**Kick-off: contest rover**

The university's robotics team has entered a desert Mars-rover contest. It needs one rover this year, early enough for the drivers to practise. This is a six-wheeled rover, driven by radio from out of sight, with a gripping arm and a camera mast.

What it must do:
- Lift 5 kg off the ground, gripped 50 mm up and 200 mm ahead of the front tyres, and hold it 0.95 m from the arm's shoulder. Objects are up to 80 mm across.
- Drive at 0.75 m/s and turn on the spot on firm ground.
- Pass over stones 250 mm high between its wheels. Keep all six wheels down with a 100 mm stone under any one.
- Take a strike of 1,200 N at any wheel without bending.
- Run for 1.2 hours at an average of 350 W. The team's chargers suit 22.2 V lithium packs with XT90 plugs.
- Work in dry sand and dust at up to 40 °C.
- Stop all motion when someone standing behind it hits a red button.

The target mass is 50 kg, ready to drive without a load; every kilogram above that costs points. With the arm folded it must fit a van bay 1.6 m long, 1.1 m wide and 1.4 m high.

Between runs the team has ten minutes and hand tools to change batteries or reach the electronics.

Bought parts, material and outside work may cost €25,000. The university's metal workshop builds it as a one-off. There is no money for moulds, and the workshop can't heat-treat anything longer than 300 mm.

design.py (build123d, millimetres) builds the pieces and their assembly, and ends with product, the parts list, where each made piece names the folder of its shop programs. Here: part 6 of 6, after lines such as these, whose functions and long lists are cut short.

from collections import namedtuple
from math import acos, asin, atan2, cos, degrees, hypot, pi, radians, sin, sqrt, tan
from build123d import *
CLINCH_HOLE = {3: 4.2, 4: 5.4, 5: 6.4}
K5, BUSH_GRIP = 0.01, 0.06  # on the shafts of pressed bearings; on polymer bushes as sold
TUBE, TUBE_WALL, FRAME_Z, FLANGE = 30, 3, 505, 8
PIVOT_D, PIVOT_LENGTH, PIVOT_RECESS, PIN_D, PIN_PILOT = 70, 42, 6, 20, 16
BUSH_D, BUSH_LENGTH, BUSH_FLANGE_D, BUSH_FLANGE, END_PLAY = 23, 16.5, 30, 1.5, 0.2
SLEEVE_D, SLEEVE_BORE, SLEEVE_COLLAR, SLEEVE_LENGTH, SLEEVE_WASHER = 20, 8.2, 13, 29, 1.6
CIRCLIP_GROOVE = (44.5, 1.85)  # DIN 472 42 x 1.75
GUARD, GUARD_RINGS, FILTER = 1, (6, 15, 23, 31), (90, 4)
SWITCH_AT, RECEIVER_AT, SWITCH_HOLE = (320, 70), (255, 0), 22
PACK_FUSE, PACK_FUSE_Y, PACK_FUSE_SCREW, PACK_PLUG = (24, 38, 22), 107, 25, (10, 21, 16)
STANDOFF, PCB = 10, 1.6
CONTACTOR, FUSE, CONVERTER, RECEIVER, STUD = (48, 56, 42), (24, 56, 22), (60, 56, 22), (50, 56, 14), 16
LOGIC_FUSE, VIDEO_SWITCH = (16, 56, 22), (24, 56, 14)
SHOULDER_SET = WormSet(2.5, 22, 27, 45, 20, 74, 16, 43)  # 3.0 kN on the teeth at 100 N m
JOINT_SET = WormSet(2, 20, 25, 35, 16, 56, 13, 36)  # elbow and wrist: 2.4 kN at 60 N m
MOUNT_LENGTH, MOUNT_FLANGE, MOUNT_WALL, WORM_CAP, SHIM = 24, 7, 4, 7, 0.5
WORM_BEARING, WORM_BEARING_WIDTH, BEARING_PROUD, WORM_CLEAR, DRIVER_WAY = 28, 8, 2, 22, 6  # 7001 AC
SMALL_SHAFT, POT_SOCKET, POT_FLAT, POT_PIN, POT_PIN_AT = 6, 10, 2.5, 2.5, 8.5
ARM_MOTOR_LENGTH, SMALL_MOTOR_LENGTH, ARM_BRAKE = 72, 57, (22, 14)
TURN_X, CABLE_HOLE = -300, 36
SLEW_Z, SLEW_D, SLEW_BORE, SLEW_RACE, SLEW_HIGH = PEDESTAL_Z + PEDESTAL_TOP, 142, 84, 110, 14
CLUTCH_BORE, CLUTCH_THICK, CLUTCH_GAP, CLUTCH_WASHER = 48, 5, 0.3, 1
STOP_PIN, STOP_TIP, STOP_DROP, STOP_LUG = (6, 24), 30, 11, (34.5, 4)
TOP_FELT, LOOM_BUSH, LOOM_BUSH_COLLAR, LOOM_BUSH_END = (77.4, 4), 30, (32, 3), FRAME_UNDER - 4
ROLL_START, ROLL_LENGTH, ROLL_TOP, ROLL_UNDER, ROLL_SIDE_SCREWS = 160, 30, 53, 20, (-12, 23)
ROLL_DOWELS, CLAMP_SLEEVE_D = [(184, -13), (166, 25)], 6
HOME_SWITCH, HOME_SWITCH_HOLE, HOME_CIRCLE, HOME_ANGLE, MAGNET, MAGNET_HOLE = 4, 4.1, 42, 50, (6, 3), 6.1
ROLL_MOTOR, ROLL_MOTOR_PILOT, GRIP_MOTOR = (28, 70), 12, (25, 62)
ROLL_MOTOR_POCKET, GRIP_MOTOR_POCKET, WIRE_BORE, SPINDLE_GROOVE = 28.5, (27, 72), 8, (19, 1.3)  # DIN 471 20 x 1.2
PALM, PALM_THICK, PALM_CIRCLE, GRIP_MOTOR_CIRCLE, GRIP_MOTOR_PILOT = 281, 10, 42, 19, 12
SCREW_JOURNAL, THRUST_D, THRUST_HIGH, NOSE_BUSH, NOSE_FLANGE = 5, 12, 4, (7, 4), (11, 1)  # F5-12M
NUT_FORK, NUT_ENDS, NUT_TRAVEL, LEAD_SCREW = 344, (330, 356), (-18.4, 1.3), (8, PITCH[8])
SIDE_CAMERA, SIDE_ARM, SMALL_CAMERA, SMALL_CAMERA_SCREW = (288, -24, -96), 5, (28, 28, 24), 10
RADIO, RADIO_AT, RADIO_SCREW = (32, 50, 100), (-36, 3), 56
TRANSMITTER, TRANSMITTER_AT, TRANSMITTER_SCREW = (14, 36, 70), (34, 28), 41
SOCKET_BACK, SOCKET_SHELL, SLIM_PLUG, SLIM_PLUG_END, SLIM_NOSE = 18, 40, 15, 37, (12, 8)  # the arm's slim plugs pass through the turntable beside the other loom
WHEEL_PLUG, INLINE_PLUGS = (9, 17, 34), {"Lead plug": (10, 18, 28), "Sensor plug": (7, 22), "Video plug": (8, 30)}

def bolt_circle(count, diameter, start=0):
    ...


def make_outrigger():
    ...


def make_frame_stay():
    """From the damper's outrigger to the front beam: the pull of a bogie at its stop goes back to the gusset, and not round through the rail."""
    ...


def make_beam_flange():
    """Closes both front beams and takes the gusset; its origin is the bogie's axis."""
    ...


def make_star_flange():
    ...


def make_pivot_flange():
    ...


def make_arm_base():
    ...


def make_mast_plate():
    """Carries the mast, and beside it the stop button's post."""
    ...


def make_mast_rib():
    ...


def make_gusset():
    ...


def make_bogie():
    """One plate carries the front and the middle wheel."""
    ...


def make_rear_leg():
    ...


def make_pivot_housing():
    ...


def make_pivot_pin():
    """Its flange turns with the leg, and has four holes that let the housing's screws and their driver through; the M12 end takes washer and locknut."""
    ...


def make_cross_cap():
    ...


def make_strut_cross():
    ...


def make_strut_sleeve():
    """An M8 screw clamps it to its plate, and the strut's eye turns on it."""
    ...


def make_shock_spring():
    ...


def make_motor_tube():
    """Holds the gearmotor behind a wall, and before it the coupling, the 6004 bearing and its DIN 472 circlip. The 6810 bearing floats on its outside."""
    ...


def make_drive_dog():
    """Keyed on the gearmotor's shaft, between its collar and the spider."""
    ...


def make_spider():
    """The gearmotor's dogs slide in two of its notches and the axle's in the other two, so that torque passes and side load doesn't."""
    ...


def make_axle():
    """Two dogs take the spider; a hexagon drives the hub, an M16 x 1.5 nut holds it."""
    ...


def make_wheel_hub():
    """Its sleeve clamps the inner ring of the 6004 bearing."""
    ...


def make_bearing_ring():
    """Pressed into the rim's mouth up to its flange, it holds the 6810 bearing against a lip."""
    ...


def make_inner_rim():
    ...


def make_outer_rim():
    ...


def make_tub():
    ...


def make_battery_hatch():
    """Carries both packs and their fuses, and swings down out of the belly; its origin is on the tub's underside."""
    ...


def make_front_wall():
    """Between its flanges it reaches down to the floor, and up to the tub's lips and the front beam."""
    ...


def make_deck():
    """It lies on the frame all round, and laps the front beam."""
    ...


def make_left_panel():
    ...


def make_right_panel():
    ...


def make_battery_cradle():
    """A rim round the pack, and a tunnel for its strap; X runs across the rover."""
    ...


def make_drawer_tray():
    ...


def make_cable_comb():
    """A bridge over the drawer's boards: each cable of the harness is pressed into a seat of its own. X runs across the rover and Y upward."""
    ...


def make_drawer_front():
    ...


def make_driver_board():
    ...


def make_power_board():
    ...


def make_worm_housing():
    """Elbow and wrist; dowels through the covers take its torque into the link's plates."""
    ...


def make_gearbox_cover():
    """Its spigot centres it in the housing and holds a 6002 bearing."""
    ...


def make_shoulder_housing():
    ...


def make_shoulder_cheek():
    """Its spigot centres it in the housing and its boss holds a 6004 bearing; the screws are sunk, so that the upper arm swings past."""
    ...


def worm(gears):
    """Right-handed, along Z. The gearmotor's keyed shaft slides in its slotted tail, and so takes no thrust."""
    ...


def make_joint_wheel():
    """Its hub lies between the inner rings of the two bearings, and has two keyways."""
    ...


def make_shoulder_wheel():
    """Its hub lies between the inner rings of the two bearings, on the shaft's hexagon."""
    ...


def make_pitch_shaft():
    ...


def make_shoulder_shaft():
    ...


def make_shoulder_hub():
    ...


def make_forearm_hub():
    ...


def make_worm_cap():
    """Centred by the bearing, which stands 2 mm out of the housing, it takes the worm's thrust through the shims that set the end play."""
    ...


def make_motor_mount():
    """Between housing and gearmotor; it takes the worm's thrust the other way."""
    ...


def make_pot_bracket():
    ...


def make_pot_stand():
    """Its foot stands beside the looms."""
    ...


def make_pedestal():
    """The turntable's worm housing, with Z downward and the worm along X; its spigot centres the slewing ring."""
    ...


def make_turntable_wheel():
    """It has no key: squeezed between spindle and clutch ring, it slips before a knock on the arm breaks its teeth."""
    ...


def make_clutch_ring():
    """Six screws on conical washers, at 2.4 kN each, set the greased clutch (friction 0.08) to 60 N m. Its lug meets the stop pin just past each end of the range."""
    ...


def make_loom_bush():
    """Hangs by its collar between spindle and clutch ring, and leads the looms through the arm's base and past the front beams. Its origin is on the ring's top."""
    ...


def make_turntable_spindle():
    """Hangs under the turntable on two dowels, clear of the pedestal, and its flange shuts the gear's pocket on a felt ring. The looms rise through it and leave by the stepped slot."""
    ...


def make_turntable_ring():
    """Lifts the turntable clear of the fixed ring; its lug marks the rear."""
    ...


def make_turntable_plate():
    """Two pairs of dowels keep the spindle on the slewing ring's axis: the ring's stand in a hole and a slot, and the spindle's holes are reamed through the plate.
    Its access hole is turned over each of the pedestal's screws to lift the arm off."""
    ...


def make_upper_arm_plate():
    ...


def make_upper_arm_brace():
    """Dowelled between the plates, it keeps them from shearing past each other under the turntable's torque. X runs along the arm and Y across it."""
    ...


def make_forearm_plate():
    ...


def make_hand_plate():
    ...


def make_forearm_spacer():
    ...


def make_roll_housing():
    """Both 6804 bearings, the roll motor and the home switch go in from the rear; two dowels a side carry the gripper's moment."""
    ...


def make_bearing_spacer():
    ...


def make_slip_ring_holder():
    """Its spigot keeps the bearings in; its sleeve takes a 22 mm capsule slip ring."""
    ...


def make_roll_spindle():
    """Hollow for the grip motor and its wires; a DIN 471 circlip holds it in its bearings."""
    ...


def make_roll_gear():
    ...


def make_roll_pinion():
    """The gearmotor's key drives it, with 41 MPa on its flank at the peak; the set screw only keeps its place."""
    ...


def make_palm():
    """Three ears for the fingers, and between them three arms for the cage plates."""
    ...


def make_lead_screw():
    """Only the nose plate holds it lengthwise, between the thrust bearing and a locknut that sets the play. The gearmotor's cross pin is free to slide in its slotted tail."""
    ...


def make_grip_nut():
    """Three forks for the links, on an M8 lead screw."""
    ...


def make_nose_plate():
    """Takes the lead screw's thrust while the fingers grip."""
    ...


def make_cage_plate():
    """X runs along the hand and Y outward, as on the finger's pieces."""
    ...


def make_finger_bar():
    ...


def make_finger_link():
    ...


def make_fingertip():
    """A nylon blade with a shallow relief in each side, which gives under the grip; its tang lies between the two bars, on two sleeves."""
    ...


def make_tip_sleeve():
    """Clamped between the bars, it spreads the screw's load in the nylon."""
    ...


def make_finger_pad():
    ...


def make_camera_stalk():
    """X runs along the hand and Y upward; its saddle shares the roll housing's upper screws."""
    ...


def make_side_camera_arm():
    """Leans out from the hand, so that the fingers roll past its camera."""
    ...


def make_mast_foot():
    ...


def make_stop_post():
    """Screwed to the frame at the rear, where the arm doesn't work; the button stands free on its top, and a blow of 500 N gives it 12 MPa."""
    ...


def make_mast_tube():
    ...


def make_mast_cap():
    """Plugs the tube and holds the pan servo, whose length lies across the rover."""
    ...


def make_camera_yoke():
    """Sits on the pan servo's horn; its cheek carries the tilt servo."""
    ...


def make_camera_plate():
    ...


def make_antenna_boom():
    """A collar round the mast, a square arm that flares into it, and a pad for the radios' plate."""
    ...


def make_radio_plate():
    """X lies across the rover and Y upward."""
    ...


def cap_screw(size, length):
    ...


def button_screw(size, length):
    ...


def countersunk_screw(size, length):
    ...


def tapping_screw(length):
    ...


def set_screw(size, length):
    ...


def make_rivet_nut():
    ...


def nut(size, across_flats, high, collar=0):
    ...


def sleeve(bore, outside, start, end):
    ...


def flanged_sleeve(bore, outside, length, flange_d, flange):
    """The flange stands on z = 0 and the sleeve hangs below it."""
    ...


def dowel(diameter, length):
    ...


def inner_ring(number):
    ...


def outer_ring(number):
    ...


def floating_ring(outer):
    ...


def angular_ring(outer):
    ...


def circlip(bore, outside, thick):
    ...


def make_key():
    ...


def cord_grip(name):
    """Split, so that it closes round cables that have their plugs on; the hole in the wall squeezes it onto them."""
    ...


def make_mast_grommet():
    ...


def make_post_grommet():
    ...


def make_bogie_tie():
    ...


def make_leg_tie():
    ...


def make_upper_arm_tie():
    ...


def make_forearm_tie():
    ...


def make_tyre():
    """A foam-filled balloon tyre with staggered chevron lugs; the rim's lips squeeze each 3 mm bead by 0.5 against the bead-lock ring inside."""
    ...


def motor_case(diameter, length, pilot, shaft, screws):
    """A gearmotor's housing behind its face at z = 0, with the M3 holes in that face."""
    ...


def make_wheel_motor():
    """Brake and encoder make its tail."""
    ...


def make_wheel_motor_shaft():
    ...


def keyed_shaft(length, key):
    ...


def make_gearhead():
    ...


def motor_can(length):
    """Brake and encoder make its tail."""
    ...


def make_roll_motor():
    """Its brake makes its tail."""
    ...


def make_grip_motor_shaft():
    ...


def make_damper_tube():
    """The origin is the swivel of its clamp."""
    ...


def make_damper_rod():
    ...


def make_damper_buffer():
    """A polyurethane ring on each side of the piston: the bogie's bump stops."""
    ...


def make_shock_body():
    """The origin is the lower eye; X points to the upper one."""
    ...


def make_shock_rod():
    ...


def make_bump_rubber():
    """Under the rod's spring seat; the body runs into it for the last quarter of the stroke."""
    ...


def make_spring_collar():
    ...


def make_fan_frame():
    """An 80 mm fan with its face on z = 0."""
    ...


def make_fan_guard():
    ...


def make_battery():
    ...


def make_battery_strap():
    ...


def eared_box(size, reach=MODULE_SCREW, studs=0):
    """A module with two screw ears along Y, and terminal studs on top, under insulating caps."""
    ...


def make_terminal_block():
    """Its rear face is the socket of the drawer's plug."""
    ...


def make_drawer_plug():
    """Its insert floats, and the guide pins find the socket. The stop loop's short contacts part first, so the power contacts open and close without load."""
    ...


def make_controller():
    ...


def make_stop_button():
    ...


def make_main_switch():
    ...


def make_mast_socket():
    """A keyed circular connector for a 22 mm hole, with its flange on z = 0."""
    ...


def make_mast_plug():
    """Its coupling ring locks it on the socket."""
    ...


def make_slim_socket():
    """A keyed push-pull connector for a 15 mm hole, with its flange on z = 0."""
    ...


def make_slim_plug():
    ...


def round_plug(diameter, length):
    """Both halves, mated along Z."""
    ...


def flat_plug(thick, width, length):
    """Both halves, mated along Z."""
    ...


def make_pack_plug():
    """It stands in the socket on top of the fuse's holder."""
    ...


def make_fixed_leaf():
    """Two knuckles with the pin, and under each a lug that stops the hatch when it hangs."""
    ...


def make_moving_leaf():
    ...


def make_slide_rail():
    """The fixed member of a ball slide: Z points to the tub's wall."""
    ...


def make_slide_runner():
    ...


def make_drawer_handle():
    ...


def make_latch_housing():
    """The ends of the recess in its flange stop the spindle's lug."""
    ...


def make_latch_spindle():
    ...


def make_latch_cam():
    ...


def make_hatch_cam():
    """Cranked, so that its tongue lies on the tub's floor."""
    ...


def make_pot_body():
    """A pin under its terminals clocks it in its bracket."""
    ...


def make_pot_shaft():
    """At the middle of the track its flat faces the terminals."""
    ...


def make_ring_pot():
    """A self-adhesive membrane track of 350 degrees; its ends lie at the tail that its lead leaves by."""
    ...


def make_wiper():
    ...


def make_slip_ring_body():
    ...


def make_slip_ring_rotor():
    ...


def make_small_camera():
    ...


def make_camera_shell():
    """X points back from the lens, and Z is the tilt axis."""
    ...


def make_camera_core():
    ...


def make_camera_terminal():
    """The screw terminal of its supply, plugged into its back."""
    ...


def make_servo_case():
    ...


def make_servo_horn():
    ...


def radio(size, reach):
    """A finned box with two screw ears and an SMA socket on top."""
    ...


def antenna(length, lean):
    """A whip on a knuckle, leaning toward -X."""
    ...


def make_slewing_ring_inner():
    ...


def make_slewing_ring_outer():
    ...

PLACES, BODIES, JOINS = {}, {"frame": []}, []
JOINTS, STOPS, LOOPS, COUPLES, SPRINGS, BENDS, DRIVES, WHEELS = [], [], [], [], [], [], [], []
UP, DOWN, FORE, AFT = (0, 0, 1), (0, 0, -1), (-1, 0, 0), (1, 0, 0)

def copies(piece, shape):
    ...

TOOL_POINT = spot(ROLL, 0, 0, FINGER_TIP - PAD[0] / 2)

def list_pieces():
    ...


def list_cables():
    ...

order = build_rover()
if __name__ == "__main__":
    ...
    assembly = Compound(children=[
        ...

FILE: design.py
        *copies("Beam flange", make_beam_flange()),  # Beam flange
        *copies("Arm base", make_arm_base()),  # Arm base
        *copies("Outrigger", make_outrigger()),  # Outrigger
        *copies("Frame stay", make_frame_stay()),  # Frame stay
        *copies("Star flange", make_star_flange()),  # Star flange
        *copies("Pivot flange", make_pivot_flange()),  # Pivot flange
        *copies("Mast plate", make_mast_plate()),  # Mast plate
        *copies("Mast rib", make_mast_rib()),  # Mast rib
        *copies("Tub", make_tub()),  # Tub
        *copies("Side cord grip", cord_grip("Side")),  # Side cord grip
        *copies("Front wall", make_front_wall()),  # Front wall
        *copies("Left cord grip", cord_grip("Left")),  # Left cord grip
        *copies("Right cord grip", cord_grip("Right")),  # Right cord grip
        *copies("Arm socket", make_slim_socket()),  # Arm socket
        *copies("Arm plug", make_slim_plug()),  # Arm plug
        *copies("Signal socket", make_slim_socket()),  # Signal socket
        *copies("Signal plug", make_slim_plug()),  # Signal plug
        *copies("Fan guard", make_fan_guard()),  # Fan guard
        *copies("Fan", make_fan_frame()),  # Fan
        *copies("Fan motor", sleeve(3, 29, -3, -0.5)),  # Fan motor
        *copies("Filter mat", Cylinder(FILTER[0] / 2, FILTER[1], align=(Align.CENTER, Align.CENTER, Align.MIN))),  # Filter mat
        *copies("Terminal block", make_terminal_block()),  # Terminal block
        *copies("Drawer plug", make_drawer_plug()),  # Drawer plug
        *copies("Cable comb", make_cable_comb()),  # Cable comb
        *copies("Drawer tray", make_drawer_tray()),  # Drawer tray
        *copies("Slide rail", make_slide_rail()),  # Slide rail
        *copies("Slide runner", make_slide_runner()),  # Slide runner
        *copies("Driver board", make_driver_board()),  # Driver board
        *copies("Power board", make_power_board()),  # Power board
        *copies("Controller", make_controller()),  # Controller
        *copies("Contactor", eared_box(CONTACTOR, studs=STUD)),  # Contactor
        *copies("Main fuse", eared_box(FUSE, studs=STUD)),  # Main fuse
        *copies("Logic fuse", eared_box(LOGIC_FUSE, studs=STUD)),  # Logic fuse
        *copies("Video switch", eared_box(VIDEO_SWITCH)),  # Video switch
        *copies("12 V converter", eared_box(CONVERTER)),  # 12 V converter
        *copies("6 V converter", eared_box(CONVERTER)),  # 6 V converter
        *copies("Drawer front", make_drawer_front()),  # Drawer front
        *copies("Drawer handle", make_drawer_handle()),  # Drawer handle
        *copies("Latch housing", make_latch_housing()),  # Latch housing
        *copies("Latch spindle", make_latch_spindle()),  # Latch spindle
        *copies("Latch cam", make_latch_cam()),  # Latch cam
        *copies("Battery hatch", make_battery_hatch()),  # Battery hatch
        *copies("Fixed leaf", make_fixed_leaf()),  # Fixed leaf
        *copies("Moving leaf", make_moving_leaf()),  # Moving leaf
        *copies("Hatch cam", make_hatch_cam()),  # Hatch cam
        *copies("Battery cradle", make_battery_cradle()),  # Battery cradle
        *copies("Battery", make_battery()),  # Battery
        *copies("Battery strap", make_battery_strap()),  # Battery strap
        *copies("Pack fuse", eared_box(PACK_FUSE, PACK_FUSE_SCREW)),  # Pack fuse
        *copies("Pack plug", make_pack_plug()),  # Pack plug
        *copies("Deck", make_deck()),  # Deck
        *copies("Deck cord grip", cord_grip("Deck")),  # Deck cord grip
        *copies("Mast socket", make_mast_socket()),  # Mast socket
        *copies("Mast plug", make_mast_plug()),  # Mast plug
        *copies("Stop post", make_stop_post()),  # Stop post
        *copies("Post grommet", make_post_grommet()),  # Post grommet
        *copies("Stop button", make_stop_button()),  # Stop button
        *copies("Main switch", make_main_switch()),  # Main switch
        *copies("Satellite receiver", eared_box(RECEIVER)),  # Satellite receiver
        *copies("Left panel", make_left_panel()),  # Left panel
        *copies("Right panel", make_right_panel()),  # Right panel
        *copies("Gusset", make_gusset()),  # Gusset
        *copies("Pivot housing", make_pivot_housing()),  # Pivot housing
        *copies("Pivot bush", flanged_sleeve(PIN_D + 0.02, BUSH_D + BUSH_GRIP, BUSH_LENGTH - BUSH_FLANGE, BUSH_FLANGE_D, BUSH_FLANGE)),  # Pivot bush
        *copies("Pivot pin", make_pivot_pin()),  # Pivot pin
        *copies("Damper tube", make_damper_tube()),  # Damper tube
        *copies("Damper rod", make_damper_rod()),  # Damper rod
        *copies("Damper buffer", make_damper_buffer()),  # Damper buffer
        *copies("Strut cross", make_strut_cross()),  # Strut cross
        *copies("Strut sleeve", make_strut_sleeve()),  # Strut sleeve
        *copies("Bogie", make_bogie()),  # Bogie
        *copies("Cross cap", make_cross_cap()),  # Cross cap
        *copies("Bogie tie", make_bogie_tie()),  # Bogie tie
        *copies("Shock body", make_shock_body()),  # Shock body
        *copies("Shock rod", make_shock_rod()),  # Shock rod
        *copies("Bump rubber", make_bump_rubber()),  # Bump rubber
        *copies("Shock spring", make_shock_spring()),  # Shock spring
        *copies("Spring collar", make_spring_collar()),  # Spring collar
        *copies("Rear leg", make_rear_leg()),  # Rear leg
        *copies("Leg tie", make_leg_tie()),  # Leg tie
        *copies("Motor tube", make_motor_tube()),  # Motor tube
        *copies("Wheel motor", make_wheel_motor()),  # Wheel motor
        *copies("Wheel motor shaft", make_wheel_motor_shaft()),  # Wheel motor shaft
        *copies("Wheel plug", flat_plug(*WHEEL_PLUG)),  # Wheel plug
        *copies("Drive dog", make_drive_dog()),  # Drive dog
        *copies("Spider", make_spider()),  # Spider
        *copies("Axle", make_axle()),  # Axle
        *copies("Bearing ring", make_bearing_ring()),  # Bearing ring
        *copies("Inner rim", make_inner_rim()),  # Inner rim
        *copies("Tyre", make_tyre()),  # Tyre
        *copies("Outer rim", make_outer_rim()),  # Outer rim
        *copies("Wheel hub", make_wheel_hub()),  # Wheel hub
        *copies("Ring potentiometer", make_ring_pot()),  # Ring potentiometer
        *copies("Foot felt", sleeve(LOOM_BUSH - 0.2, CABLE_HOLE, 0, FLANGE)),  # Foot felt
        *copies("Pedestal", make_pedestal()),  # Pedestal
        *copies("Top felt", sleeve(TOP_FELT[0], SLEW_BORE, 0, TOP_FELT[1])),  # Top felt
        *copies("Stop pin", dowel(*STOP_PIN)),  # Stop pin
        *copies("Slewing ring inner", make_slewing_ring_inner()),  # Slewing ring inner
        *copies("Slewing ring outer", make_slewing_ring_outer()),  # Slewing ring outer
        *copies("Turntable ring", make_turntable_ring()),  # Turntable ring
        *copies("Turntable plate", make_turntable_plate()),  # Turntable plate
        *copies("Worm housing", make_worm_housing()),  # Worm housing
        *copies("Turntable spindle", make_turntable_spindle()),  # Turntable spindle
        *copies("Turntable wheel", make_turntable_wheel()),  # Turntable wheel
        *copies("Clutch ring", make_clutch_ring()),  # Clutch ring
        *copies("Loom bush", make_loom_bush()),  # Loom bush
        *copies("Wiper", make_wiper()),  # Wiper
        *copies("Worm", worm(JOINT_SET)),  # Worm
        *copies("Shim", sleeve(20, WORM_BEARING, 0, SHIM)),  # Shim
        *copies("Worm cap", make_worm_cap()),  # Worm cap
        *copies("Motor mount", make_motor_mount()),  # Motor mount
        *copies("Turntable gearhead", make_gearhead()),  # Turntable gearhead
        *copies("Turntable motor shaft", keyed_shaft(20, 14)),  # Turntable motor shaft
        *copies("Turntable motor", motor_can(SMALL_MOTOR_LENGTH)),  # Turntable motor
        *copies("Pitch shaft", make_pitch_shaft()),  # Pitch shaft
        *copies("Joint wheel", make_joint_wheel()),  # Joint wheel
        *copies("Shoulder housing", make_shoulder_housing()),  # Shoulder housing
        *copies("Shoulder shaft", make_shoulder_shaft()),  # Shoulder shaft
        *copies("Shoulder wheel", make_shoulder_wheel()),  # Shoulder wheel
        *copies("Shoulder worm", worm(SHOULDER_SET)),  # Shoulder worm
        *copies("Shoulder cheek", make_shoulder_cheek()),  # Shoulder cheek
        *copies("Shoulder gearhead", make_gearhead()),  # Shoulder gearhead
        *copies("Shoulder motor shaft", keyed_shaft(20, 14)),  # Shoulder motor shaft
        *copies("Shoulder motor", motor_can(ARM_MOTOR_LENGTH)),  # Shoulder motor
        *copies("Upper arm plate", make_upper_arm_plate()),  # Upper arm plate
        *copies("Gearbox cover", make_gearbox_cover()),  # Gearbox cover
        *copies("Elbow gearhead", make_gearhead()),  # Elbow gearhead
        *copies("Elbow motor shaft", keyed_shaft(20, 14)),  # Elbow motor shaft
        *copies("Elbow motor", motor_can(SMALL_MOTOR_LENGTH)),  # Elbow motor
        *copies("Upper arm brace", make_upper_arm_brace()),  # Upper arm brace
        *copies("Shoulder hub", make_shoulder_hub()),  # Shoulder hub
        *copies("Pot stand", make_pot_stand()),  # Pot stand
        *copies("Potentiometer", make_pot_body()),  # Potentiometer
        *copies("Potentiometer shaft", make_pot_shaft()),  # Potentiometer shaft
        *copies("Forearm hub", make_forearm_hub()),  # Forearm hub
        *copies("Wrist gearhead", make_gearhead()),  # Wrist gearhead
        *copies("Wrist motor shaft", keyed_shaft(20, 14)),  # Wrist motor shaft
        *copies("Wrist motor", motor_can(SMALL_MOTOR_LENGTH)),  # Wrist motor
        *copies("Hand plate", make_hand_plate()),  # Hand plate
        *copies("Forearm plate", make_forearm_plate()),  # Forearm plate
        *copies("Forearm spacer", make_forearm_spacer()),  # Forearm spacer
        *copies("Pot bracket", make_pot_bracket()),  # Pot bracket
        *copies("Upper arm tie", make_upper_arm_tie()),  # Upper arm tie
        *copies("Forearm tie", make_forearm_tie()),  # Forearm tie
        *copies("Roll housing", make_roll_housing()),  # Roll housing
        *copies("Home switch", dowel(HOME_SWITCH, ROLL_LENGTH)),  # Home switch
        *copies("Roll motor", make_roll_motor()),  # Roll motor
        *copies("Roll motor shaft", keyed_shaft(21, 14)),  # Roll motor shaft
        *copies("Roll pinion", make_roll_pinion()),  # Roll pinion
        *copies("Roll spindle", make_roll_spindle()),  # Roll spindle
        *copies("Palm", make_palm()),  # Palm
        *copies("Grip motor", motor_case(*GRIP_MOTOR, GRIP_MOTOR_PILOT, SMALL_SHAFT, bolt_circle(2, GRIP_MOTOR_CIRCLE, 90))),  # Grip motor
        *copies("Grip motor shaft", make_grip_motor_shaft()),  # Grip motor shaft
        *copies("Lead screw", make_lead_screw()),  # Lead screw
        *copies("Grip nut", make_grip_nut()),  # Grip nut
        *copies("Finger link", make_finger_link()),  # Finger link
        *copies("Cage plate", make_cage_plate()),  # Cage plate
        *copies("Thrust bearing shaft washer", sleeve(SCREW_JOURNAL, THRUST_D - 0.2, -THRUST_HIGH, -1.1)),  # Thrust bearing shaft washer
        *copies("Thrust bearing housing washer", sleeve(SCREW_JOURNAL + 0.2, THRUST_D, -1.1, 0)),  # Thrust bearing housing washer
        *copies("Nose plate", make_nose_plate()),  # Nose plate
        *copies("Nose bush", flanged_sleeve(SCREW_JOURNAL + 0.02, NOSE_BUSH[0] + BUSH_GRIP, NOSE_BUSH[1], *NOSE_FLANGE)),  # Nose bush
        *copies("Fingertip", make_fingertip()),  # Fingertip
        *copies("Finger pad", make_finger_pad()),  # Finger pad
        *copies("Tip sleeve", make_tip_sleeve()),  # Tip sleeve
        *copies("Finger bar", make_finger_bar()),  # Finger bar
        *copies("Roll gear", make_roll_gear()),  # Roll gear
        *copies("Magnet 6x3", Cylinder(MAGNET[0] / 2, MAGNET[1], align=(Align.CENTER, Align.CENTER, Align.MIN))),  # Magnet 6x3
        *copies("Bearing spacer", make_bearing_spacer()),  # Bearing spacer
        *copies("Slip ring holder", make_slip_ring_holder()),  # Slip ring holder
        *copies("Slip ring", make_slip_ring_body()),  # Slip ring
        *copies("Slip ring rotor", make_slip_ring_rotor()),  # Slip ring rotor
        *copies("Camera stalk", make_camera_stalk()),  # Camera stalk
        *copies("Small camera", make_small_camera()),  # Small camera
        *copies("Side camera arm", make_side_camera_arm()),  # Side camera arm
        *copies("Mast foot", make_mast_foot()),  # Mast foot
        *copies("Mast tube", make_mast_tube()),  # Mast tube
        *copies("Mast grommet", make_mast_grommet()),  # Mast grommet
        *copies("Antenna boom", make_antenna_boom()),  # Antenna boom
        *copies("Radio plate", make_radio_plate()),  # Radio plate
        *copies("Data radio", radio(RADIO, RADIO_SCREW)),  # Data radio
        *copies("Data antenna", antenna(165, 8)),  # Data antenna
        *copies("Video radio", radio(TRANSMITTER, TRANSMITTER_SCREW)),  # Video radio
        *copies("Video antenna", antenna(225, 6)),  # Video antenna
        *copies("Mast cap", make_mast_cap()),  # Mast cap
        *copies("Servo", make_servo_case()),  # Servo
        *copies("Servo horn", make_servo_horn()),  # Servo horn
        *copies("Camera yoke", make_camera_yoke()),  # Camera yoke
        *copies("Camera plate", make_camera_plate()),  # Camera plate
        *copies("Camera shell", make_camera_shell()),  # Camera shell
        *copies("Camera", make_camera_core()),  # Camera
        *copies("Camera terminal", make_camera_terminal()),  # Camera terminal
        *copies("Lead plug", flat_plug(*INLINE_PLUGS["Lead plug"])),  # Lead plug
        *copies("Sensor plug", round_plug(*INLINE_PLUGS["Sensor plug"])),  # Sensor plug
        *copies("Video plug", round_plug(*INLINE_PLUGS["Video plug"])),  # Video plug
        *copies("Bearing 6002 inner ring", inner_ring("6002")),  # Bearing 6002 inner ring
        *copies("Bearing 6002 outer ring", outer_ring("6002")),  # Bearing 6002 outer ring
        *copies("Bearing 6004 inner ring", inner_ring("6004")),  # Bearing 6004 inner ring
        *copies("Bearing 6004 outer ring", outer_ring("6004")),  # Bearing 6004 outer ring
        *copies("Bearing 6804 inner ring", inner_ring("6804")),  # Bearing 6804 inner ring
        *copies("Bearing 6804 outer ring", outer_ring("6804")),  # Bearing 6804 outer ring
        *copies("Bearing 6810 inner ring", floating_ring(False)),  # Bearing 6810 inner ring
        *copies("Bearing 6810 outer ring", floating_ring(True)),  # Bearing 6810 outer ring
        *copies("Bearing 7001 inner ring", angular_ring(outer=False)),  # Bearing 7001 inner ring
        *copies("Bearing 7001 outer ring", angular_ring(outer=True)),  # Bearing 7001 outer ring
        *copies("Button screw M3x5", button_screw(3, 5)),  # Button screw M3x5
        *copies("Button screw M3x6", button_screw(3, 6)),  # Button screw M3x6
        *copies("Button screw M3x8", button_screw(3, 8)),  # Button screw M3x8
        *copies("Button screw M3x10", button_screw(3, 10)),  # Button screw M3x10
        *copies("Button screw M3x12", button_screw(3, 12)),  # Button screw M3x12
        *copies("Button screw M3x16", button_screw(3, 16)),  # Button screw M3x16
        *copies("Button screw M4x5", button_screw(4, 5)),  # Button screw M4x5
        *copies("Button screw M4x6", button_screw(4, 6)),  # Button screw M4x6
        *copies("Button screw M4x8", button_screw(4, 8)),  # Button screw M4x8
        *copies("Button screw M4x10", button_screw(4, 10)),  # Button screw M4x10
        *copies("Button screw M4x12", button_screw(4, 12)),  # Button screw M4x12
        *copies("Button screw M4x14", button_screw(4, 14)),  # Button screw M4x14
        *copies("Button screw M4x16", button_screw(4, 16)),  # Button screw M4x16
        *copies("Button screw M4x20", button_screw(4, 20)),  # Button screw M4x20
        *copies("Button screw M4x22", button_screw(4, 22)),  # Button screw M4x22
        *copies("Button screw M4x35", button_screw(4, 35)),  # Button screw M4x35
        *copies("Button screw M5x14", button_screw(5, 14)),  # Button screw M5x14
        *copies("Button screw M5x16", button_screw(5, 16)),  # Button screw M5x16
        *copies("Button screw M5x25", button_screw(5, 25)),  # Button screw M5x25
        *copies("Button screw M6x18", button_screw(6, 18)),  # Button screw M6x18
        *copies("Button screw M6x20", button_screw(6, 20)),  # Button screw M6x20
        *copies("Button screw M8x40", button_screw(8, 40)),  # Button screw M8x40
        *copies("Cap screw M3x10", cap_screw(3, 10)),  # Cap screw M3x10
        *copies("Cap screw M3x12", cap_screw(3, 12)),  # Cap screw M3x12
        *copies("Cap screw M3x16", cap_screw(3, 16)),  # Cap screw M3x16
        *copies("Cap screw M4x16", cap_screw(4, 16)),  # Cap screw M4x16
        *copies("Cap screw M4x65", cap_screw(4, 65)),  # Cap screw M4x65
        *copies("Cap screw M5x8", cap_screw(5, 8)),  # Cap screw M5x8
        *copies("Cap screw M5x16", cap_screw(5, 16)),  # Cap screw M5x16
        *copies("Cap screw M5x20", cap_screw(5, 20)),  # Cap screw M5x20
        *copies("Cap screw M5x22", cap_screw(5, 22)),  # Cap screw M5x22
        *copies("Cap screw M5x30", cap_screw(5, 30)),  # Cap screw M5x30
        *copies("Cap screw M5x55", cap_screw(5, 55)),  # Cap screw M5x55
        *copies("Circlip 20", circlip(SPINDLE_GROOVE[0], 24, 1.2)),  # Circlip 20
        *copies("Circlip 42", circlip(37.5, CIRCLIP_GROOVE[0], 1.75)),  # Circlip 42
        *copies("Clamp sleeve 6x3", sleeve(4.3, CLAMP_SLEEVE_D, 0, 3)),  # Clamp sleeve 6x3
        *copies("Clamp sleeve 6x8", sleeve(4.3, CLAMP_SLEEVE_D, 0, 3 + SIDE_ARM)),  # Clamp sleeve 6x8
        *copies("Clinch nut M4", flanged_sleeve(4, CLINCH_HOLE[4], 0.9, 7.9, 2)),  # Clinch nut M4
        *copies("Clinch nut M5", flanged_sleeve(5, CLINCH_HOLE[5], 0.9, 8.7, 2)),  # Clinch nut M5
        *copies("Conical washer M4", sleeve(4.3, 9, 0, CLUTCH_WASHER)),  # Conical washer M4
        *copies("Countersunk screw M3x6", countersunk_screw(3, 6)),  # Countersunk screw M3x6
        *copies("Countersunk screw M3x10", countersunk_screw(3, 10)),  # Countersunk screw M3x10
        *copies("Countersunk screw M5x16", countersunk_screw(5, 16)),  # Countersunk screw M5x16
        *copies("Dowel 4x10", dowel(4, 10)),  # Dowel 4x10
        *copies("Dowel 4x12", dowel(4, 12)),  # Dowel 4x12
        *copies("Dowel 4x20", dowel(4, 20)),  # Dowel 4x20
        *copies("Dowel 5x12", dowel(5, 12)),  # Dowel 5x12
        *copies("Dowel 5x16", dowel(5, 16)),  # Dowel 5x16
        *copies("Dowel 5x20", dowel(5, 20)),  # Dowel 5x20
        *copies("Key 5x25", make_key()),  # Key 5x25
        *copies("Locknut M3", nut(3, 5.5, 2.4, 1.6)),  # Locknut M3
        *copies("Locknut M4", nut(4, 7, 3.2, 1.8)),  # Locknut M4
        *copies("Locknut M5", nut(5, 8, 4.7, 1.5)),  # Locknut M5
        *copies("Locknut M12", nut(12, 18, 10.8, 3.6)),  # Locknut M12
        *copies("Panel nut M10", nut(10, 13, 2.5)),  # Panel nut M10
        *copies("Panel nut M15", nut(SLIM_PLUG, 18, 3)),  # Panel nut M15
        *copies("Panel nut M22", nut(SWITCH_HOLE, 27, 4)),  # Panel nut M22
        *copies("Rivet nut M5", make_rivet_nut()),  # Rivet nut M5
        *copies("Set screw M3x3", set_screw(3, 3)),  # Set screw M3x3
        *copies("Set screw M3x5", set_screw(3, 5)),  # Set screw M3x5
        *copies("Set screw M3x6", set_screw(3, 6)),  # Set screw M3x6
        *copies("Set screw M4x10", set_screw(4, 10)),  # Set screw M4x10
        *copies("Set screw M4x12", set_screw(4, 12)),  # Set screw M4x12
        *copies("Standoff M3x10", sleeve(3, CLINCH_HOLE[3], 0, STANDOFF)),  # Standoff M3x10
        *copies("Tapping screw 2.9x9.5", tapping_screw(9.5)),  # Tapping screw 2.9x9.5
        *copies("Tapping screw 2.9x13", tapping_screw(13)),  # Tapping screw 2.9x13
        *copies("Thin nut M16", nut(16, 24, 8)),  # Thin nut M16
        *copies("Washer M4", sleeve(4.3, 9, 0, 0.8)),  # Washer M4
        *copies("Washer M5", sleeve(5.3, 10, 0, 1)),  # Washer M5
        *copies("Washer M8", sleeve(8.4, 16, 0, SLEEVE_WASHER)),  # Washer M8
        *copies("Washer M12", sleeve(13, 24, 0, 2.5)),  # Washer M12
    ])

    product = {
        "name": "Six-wheeled student Mars rover",
        "yearly": 1,
        "pieces": list_pieces(),
        "bodies": BODIES,
        "joins": JOINS,
        "joints": JOINTS,
        "stops": STOPS,
        "loops": LOOPS,
        "couples": COUPLES,
        "springs": SPRINGS,
        "bends": BENDS,
        "drives": DRIVES,
        # These pairs are lined up and screwed fast on the bench, and their dowel holes are then drilled and reamed through both, to the press size.
        # A second reamer opens the holes of plates and covers to the slip size, and each piece is marked, as it only fits its own mates.
        "tolerances": {"together": [["Turntable plate", "Turntable spindle"], ["Forearm plate", "Forearm hub"], ["Gearbox cover", "Worm housing"],
                                    *(["Upper arm plate", mate] for mate in ("Shoulder hub", "Upper arm brace", "Gearbox cover", "Worm housing")),
                                    *(["Hand plate", mate] for mate in ("Gearbox cover", "Worm housing", "Roll housing"))]},
        "rolls": {"along": FORE, "wheels": WHEELS},
        "tools": [{"on": "Palm-1", "at": TOOL_POINT, "payload_kg": 5}],

        # Rails, all from two 22.2 V packs in parallel, each behind its own plug and 40 A fuse, through the main switch, the drawer's plug and the 80 A fuse:
        #   drives 22.2 V, 70 A with every motor at its limit: by the contactor to the power board's branches and its surge clamp
        #   6 V 5 A converter, on the drives' rail behind a 5 A fuse: pan and tilt servos
        #   logic 22.2 V 6 A, behind its own 10 A fuse, for the next four
        #   12 V 5 A converter: four fans, three cameras, both radios
        #   5 V 2 A regulator on the power board: controller, encoders, home switch, video switch, satellite receiver
        #   3.0 V regulator on the power board: the four potentiometers; the controller reads their wipers and this rail on its 3.3 V inputs
        #   stop loop 22.2 V 2.6 A, fused at 3 A: through the button on its post (its own 4 mm cable) and a self-holding relay to precharge, contactor's coil and all eleven brakes.
        #     After a stop the relay stays open until the operator's reset. It then charges the drives' rail through 10 ohms, and the controller closes the contactor at 90%.
        #     The controller reads both the relay's state and the drives' rail, and so sees a welded contactor.
        #     Two outputs release the wheels' brakes (6 x 0.2 A) and the arm's (5 x 0.12 A, the roll's on the wrist's wires), only while these move.
        #     The wheels' brakes stay set while the potentiometers show the arm out.
        # Each driver board has two bridges, each with a shunt and a chopper that a trimmer sets to its motor's limit, and one 7 mm cable to the drawer's plug:
        #   1 left front and middle wheel, 2 right front and middle wheel, 3 rear wheels: 6.2 A rated and 8.3 A at the limit, 20 A fuses;
        #     a pale 8 mm cable with its own plug takes motor, brake and encoder to each wheel
        #   4 turntable (3.8 A, its own 6 mm cable) and shoulder (4.8 A), 5 elbow (3.8 A) and wrist (3.6 A): 10 A fuses
        #   6 gripper roll (1.3 A) and grip (1.1 A, on two slip-ring ways a pole): 3 A fuse
        # Shoulder and elbow with their brakes, encoders and potentiometers are in one 11 mm loom; wrist, roll, grip, home switch and hand cameras in the other.
        # Each has two slim plugs at the front wall, one for its motors and one for the rest, and in-line plugs on the arm.
        # Head and radios are in the mast loom, each on a small plug. The antennas screw straight onto the radios.
        # The 24 encoder lines reach the controller by one pale 25-core cable, and potentiometers, home switch, servo pulses, receiver and data link by a second.
        # The three cameras meet the video transmitter through the video switch, which the controller sets. 87 of the terminal block's ways are taken.
        "cables": list_cables(),
        "order": order,
        "show": [
            {"move": {"roll": 500, "pan": 60, "tilt": 20}, "seconds": 1.4},
            {"move": {"shoulder": 118, "elbow": -18, "wrist": -49, "grip": NUT_TRAVEL[1], "pan": 0}, "seconds": 1.4},
            {"move": {"grip": NUT_TRAVEL[0] + 4}, "seconds": 0.6},
            {"move": {"shoulder": 45, "elbow": -55, "wrist": -45, "turntable": 60, "gripper roll": 180, "pan": 50, "tilt": -15}, "seconds": 1.5},
            {"move": {"roll": 0, "shoulder": 0, "elbow": 0, "wrist": 0, "turntable": 0, "gripper roll": 360, "pan": 0, "tilt": 0}, "seconds": 1.4},
        ],
        "spec": {"grams": 50000, "size": [1390, 934, 1200], "volts": 22.2, "watts": 350, "run_hours": 1.2,
                 "loads": [{"on": "Palm-1", "newtons": 50, "way": list(DOWN), "at": TOOL_POINT}, {"on": "Inner rim-1", "newtons": 1200, "way": list(UP)},
                           {"joint": "shoulder", "newton_metres": 100}]},
    }
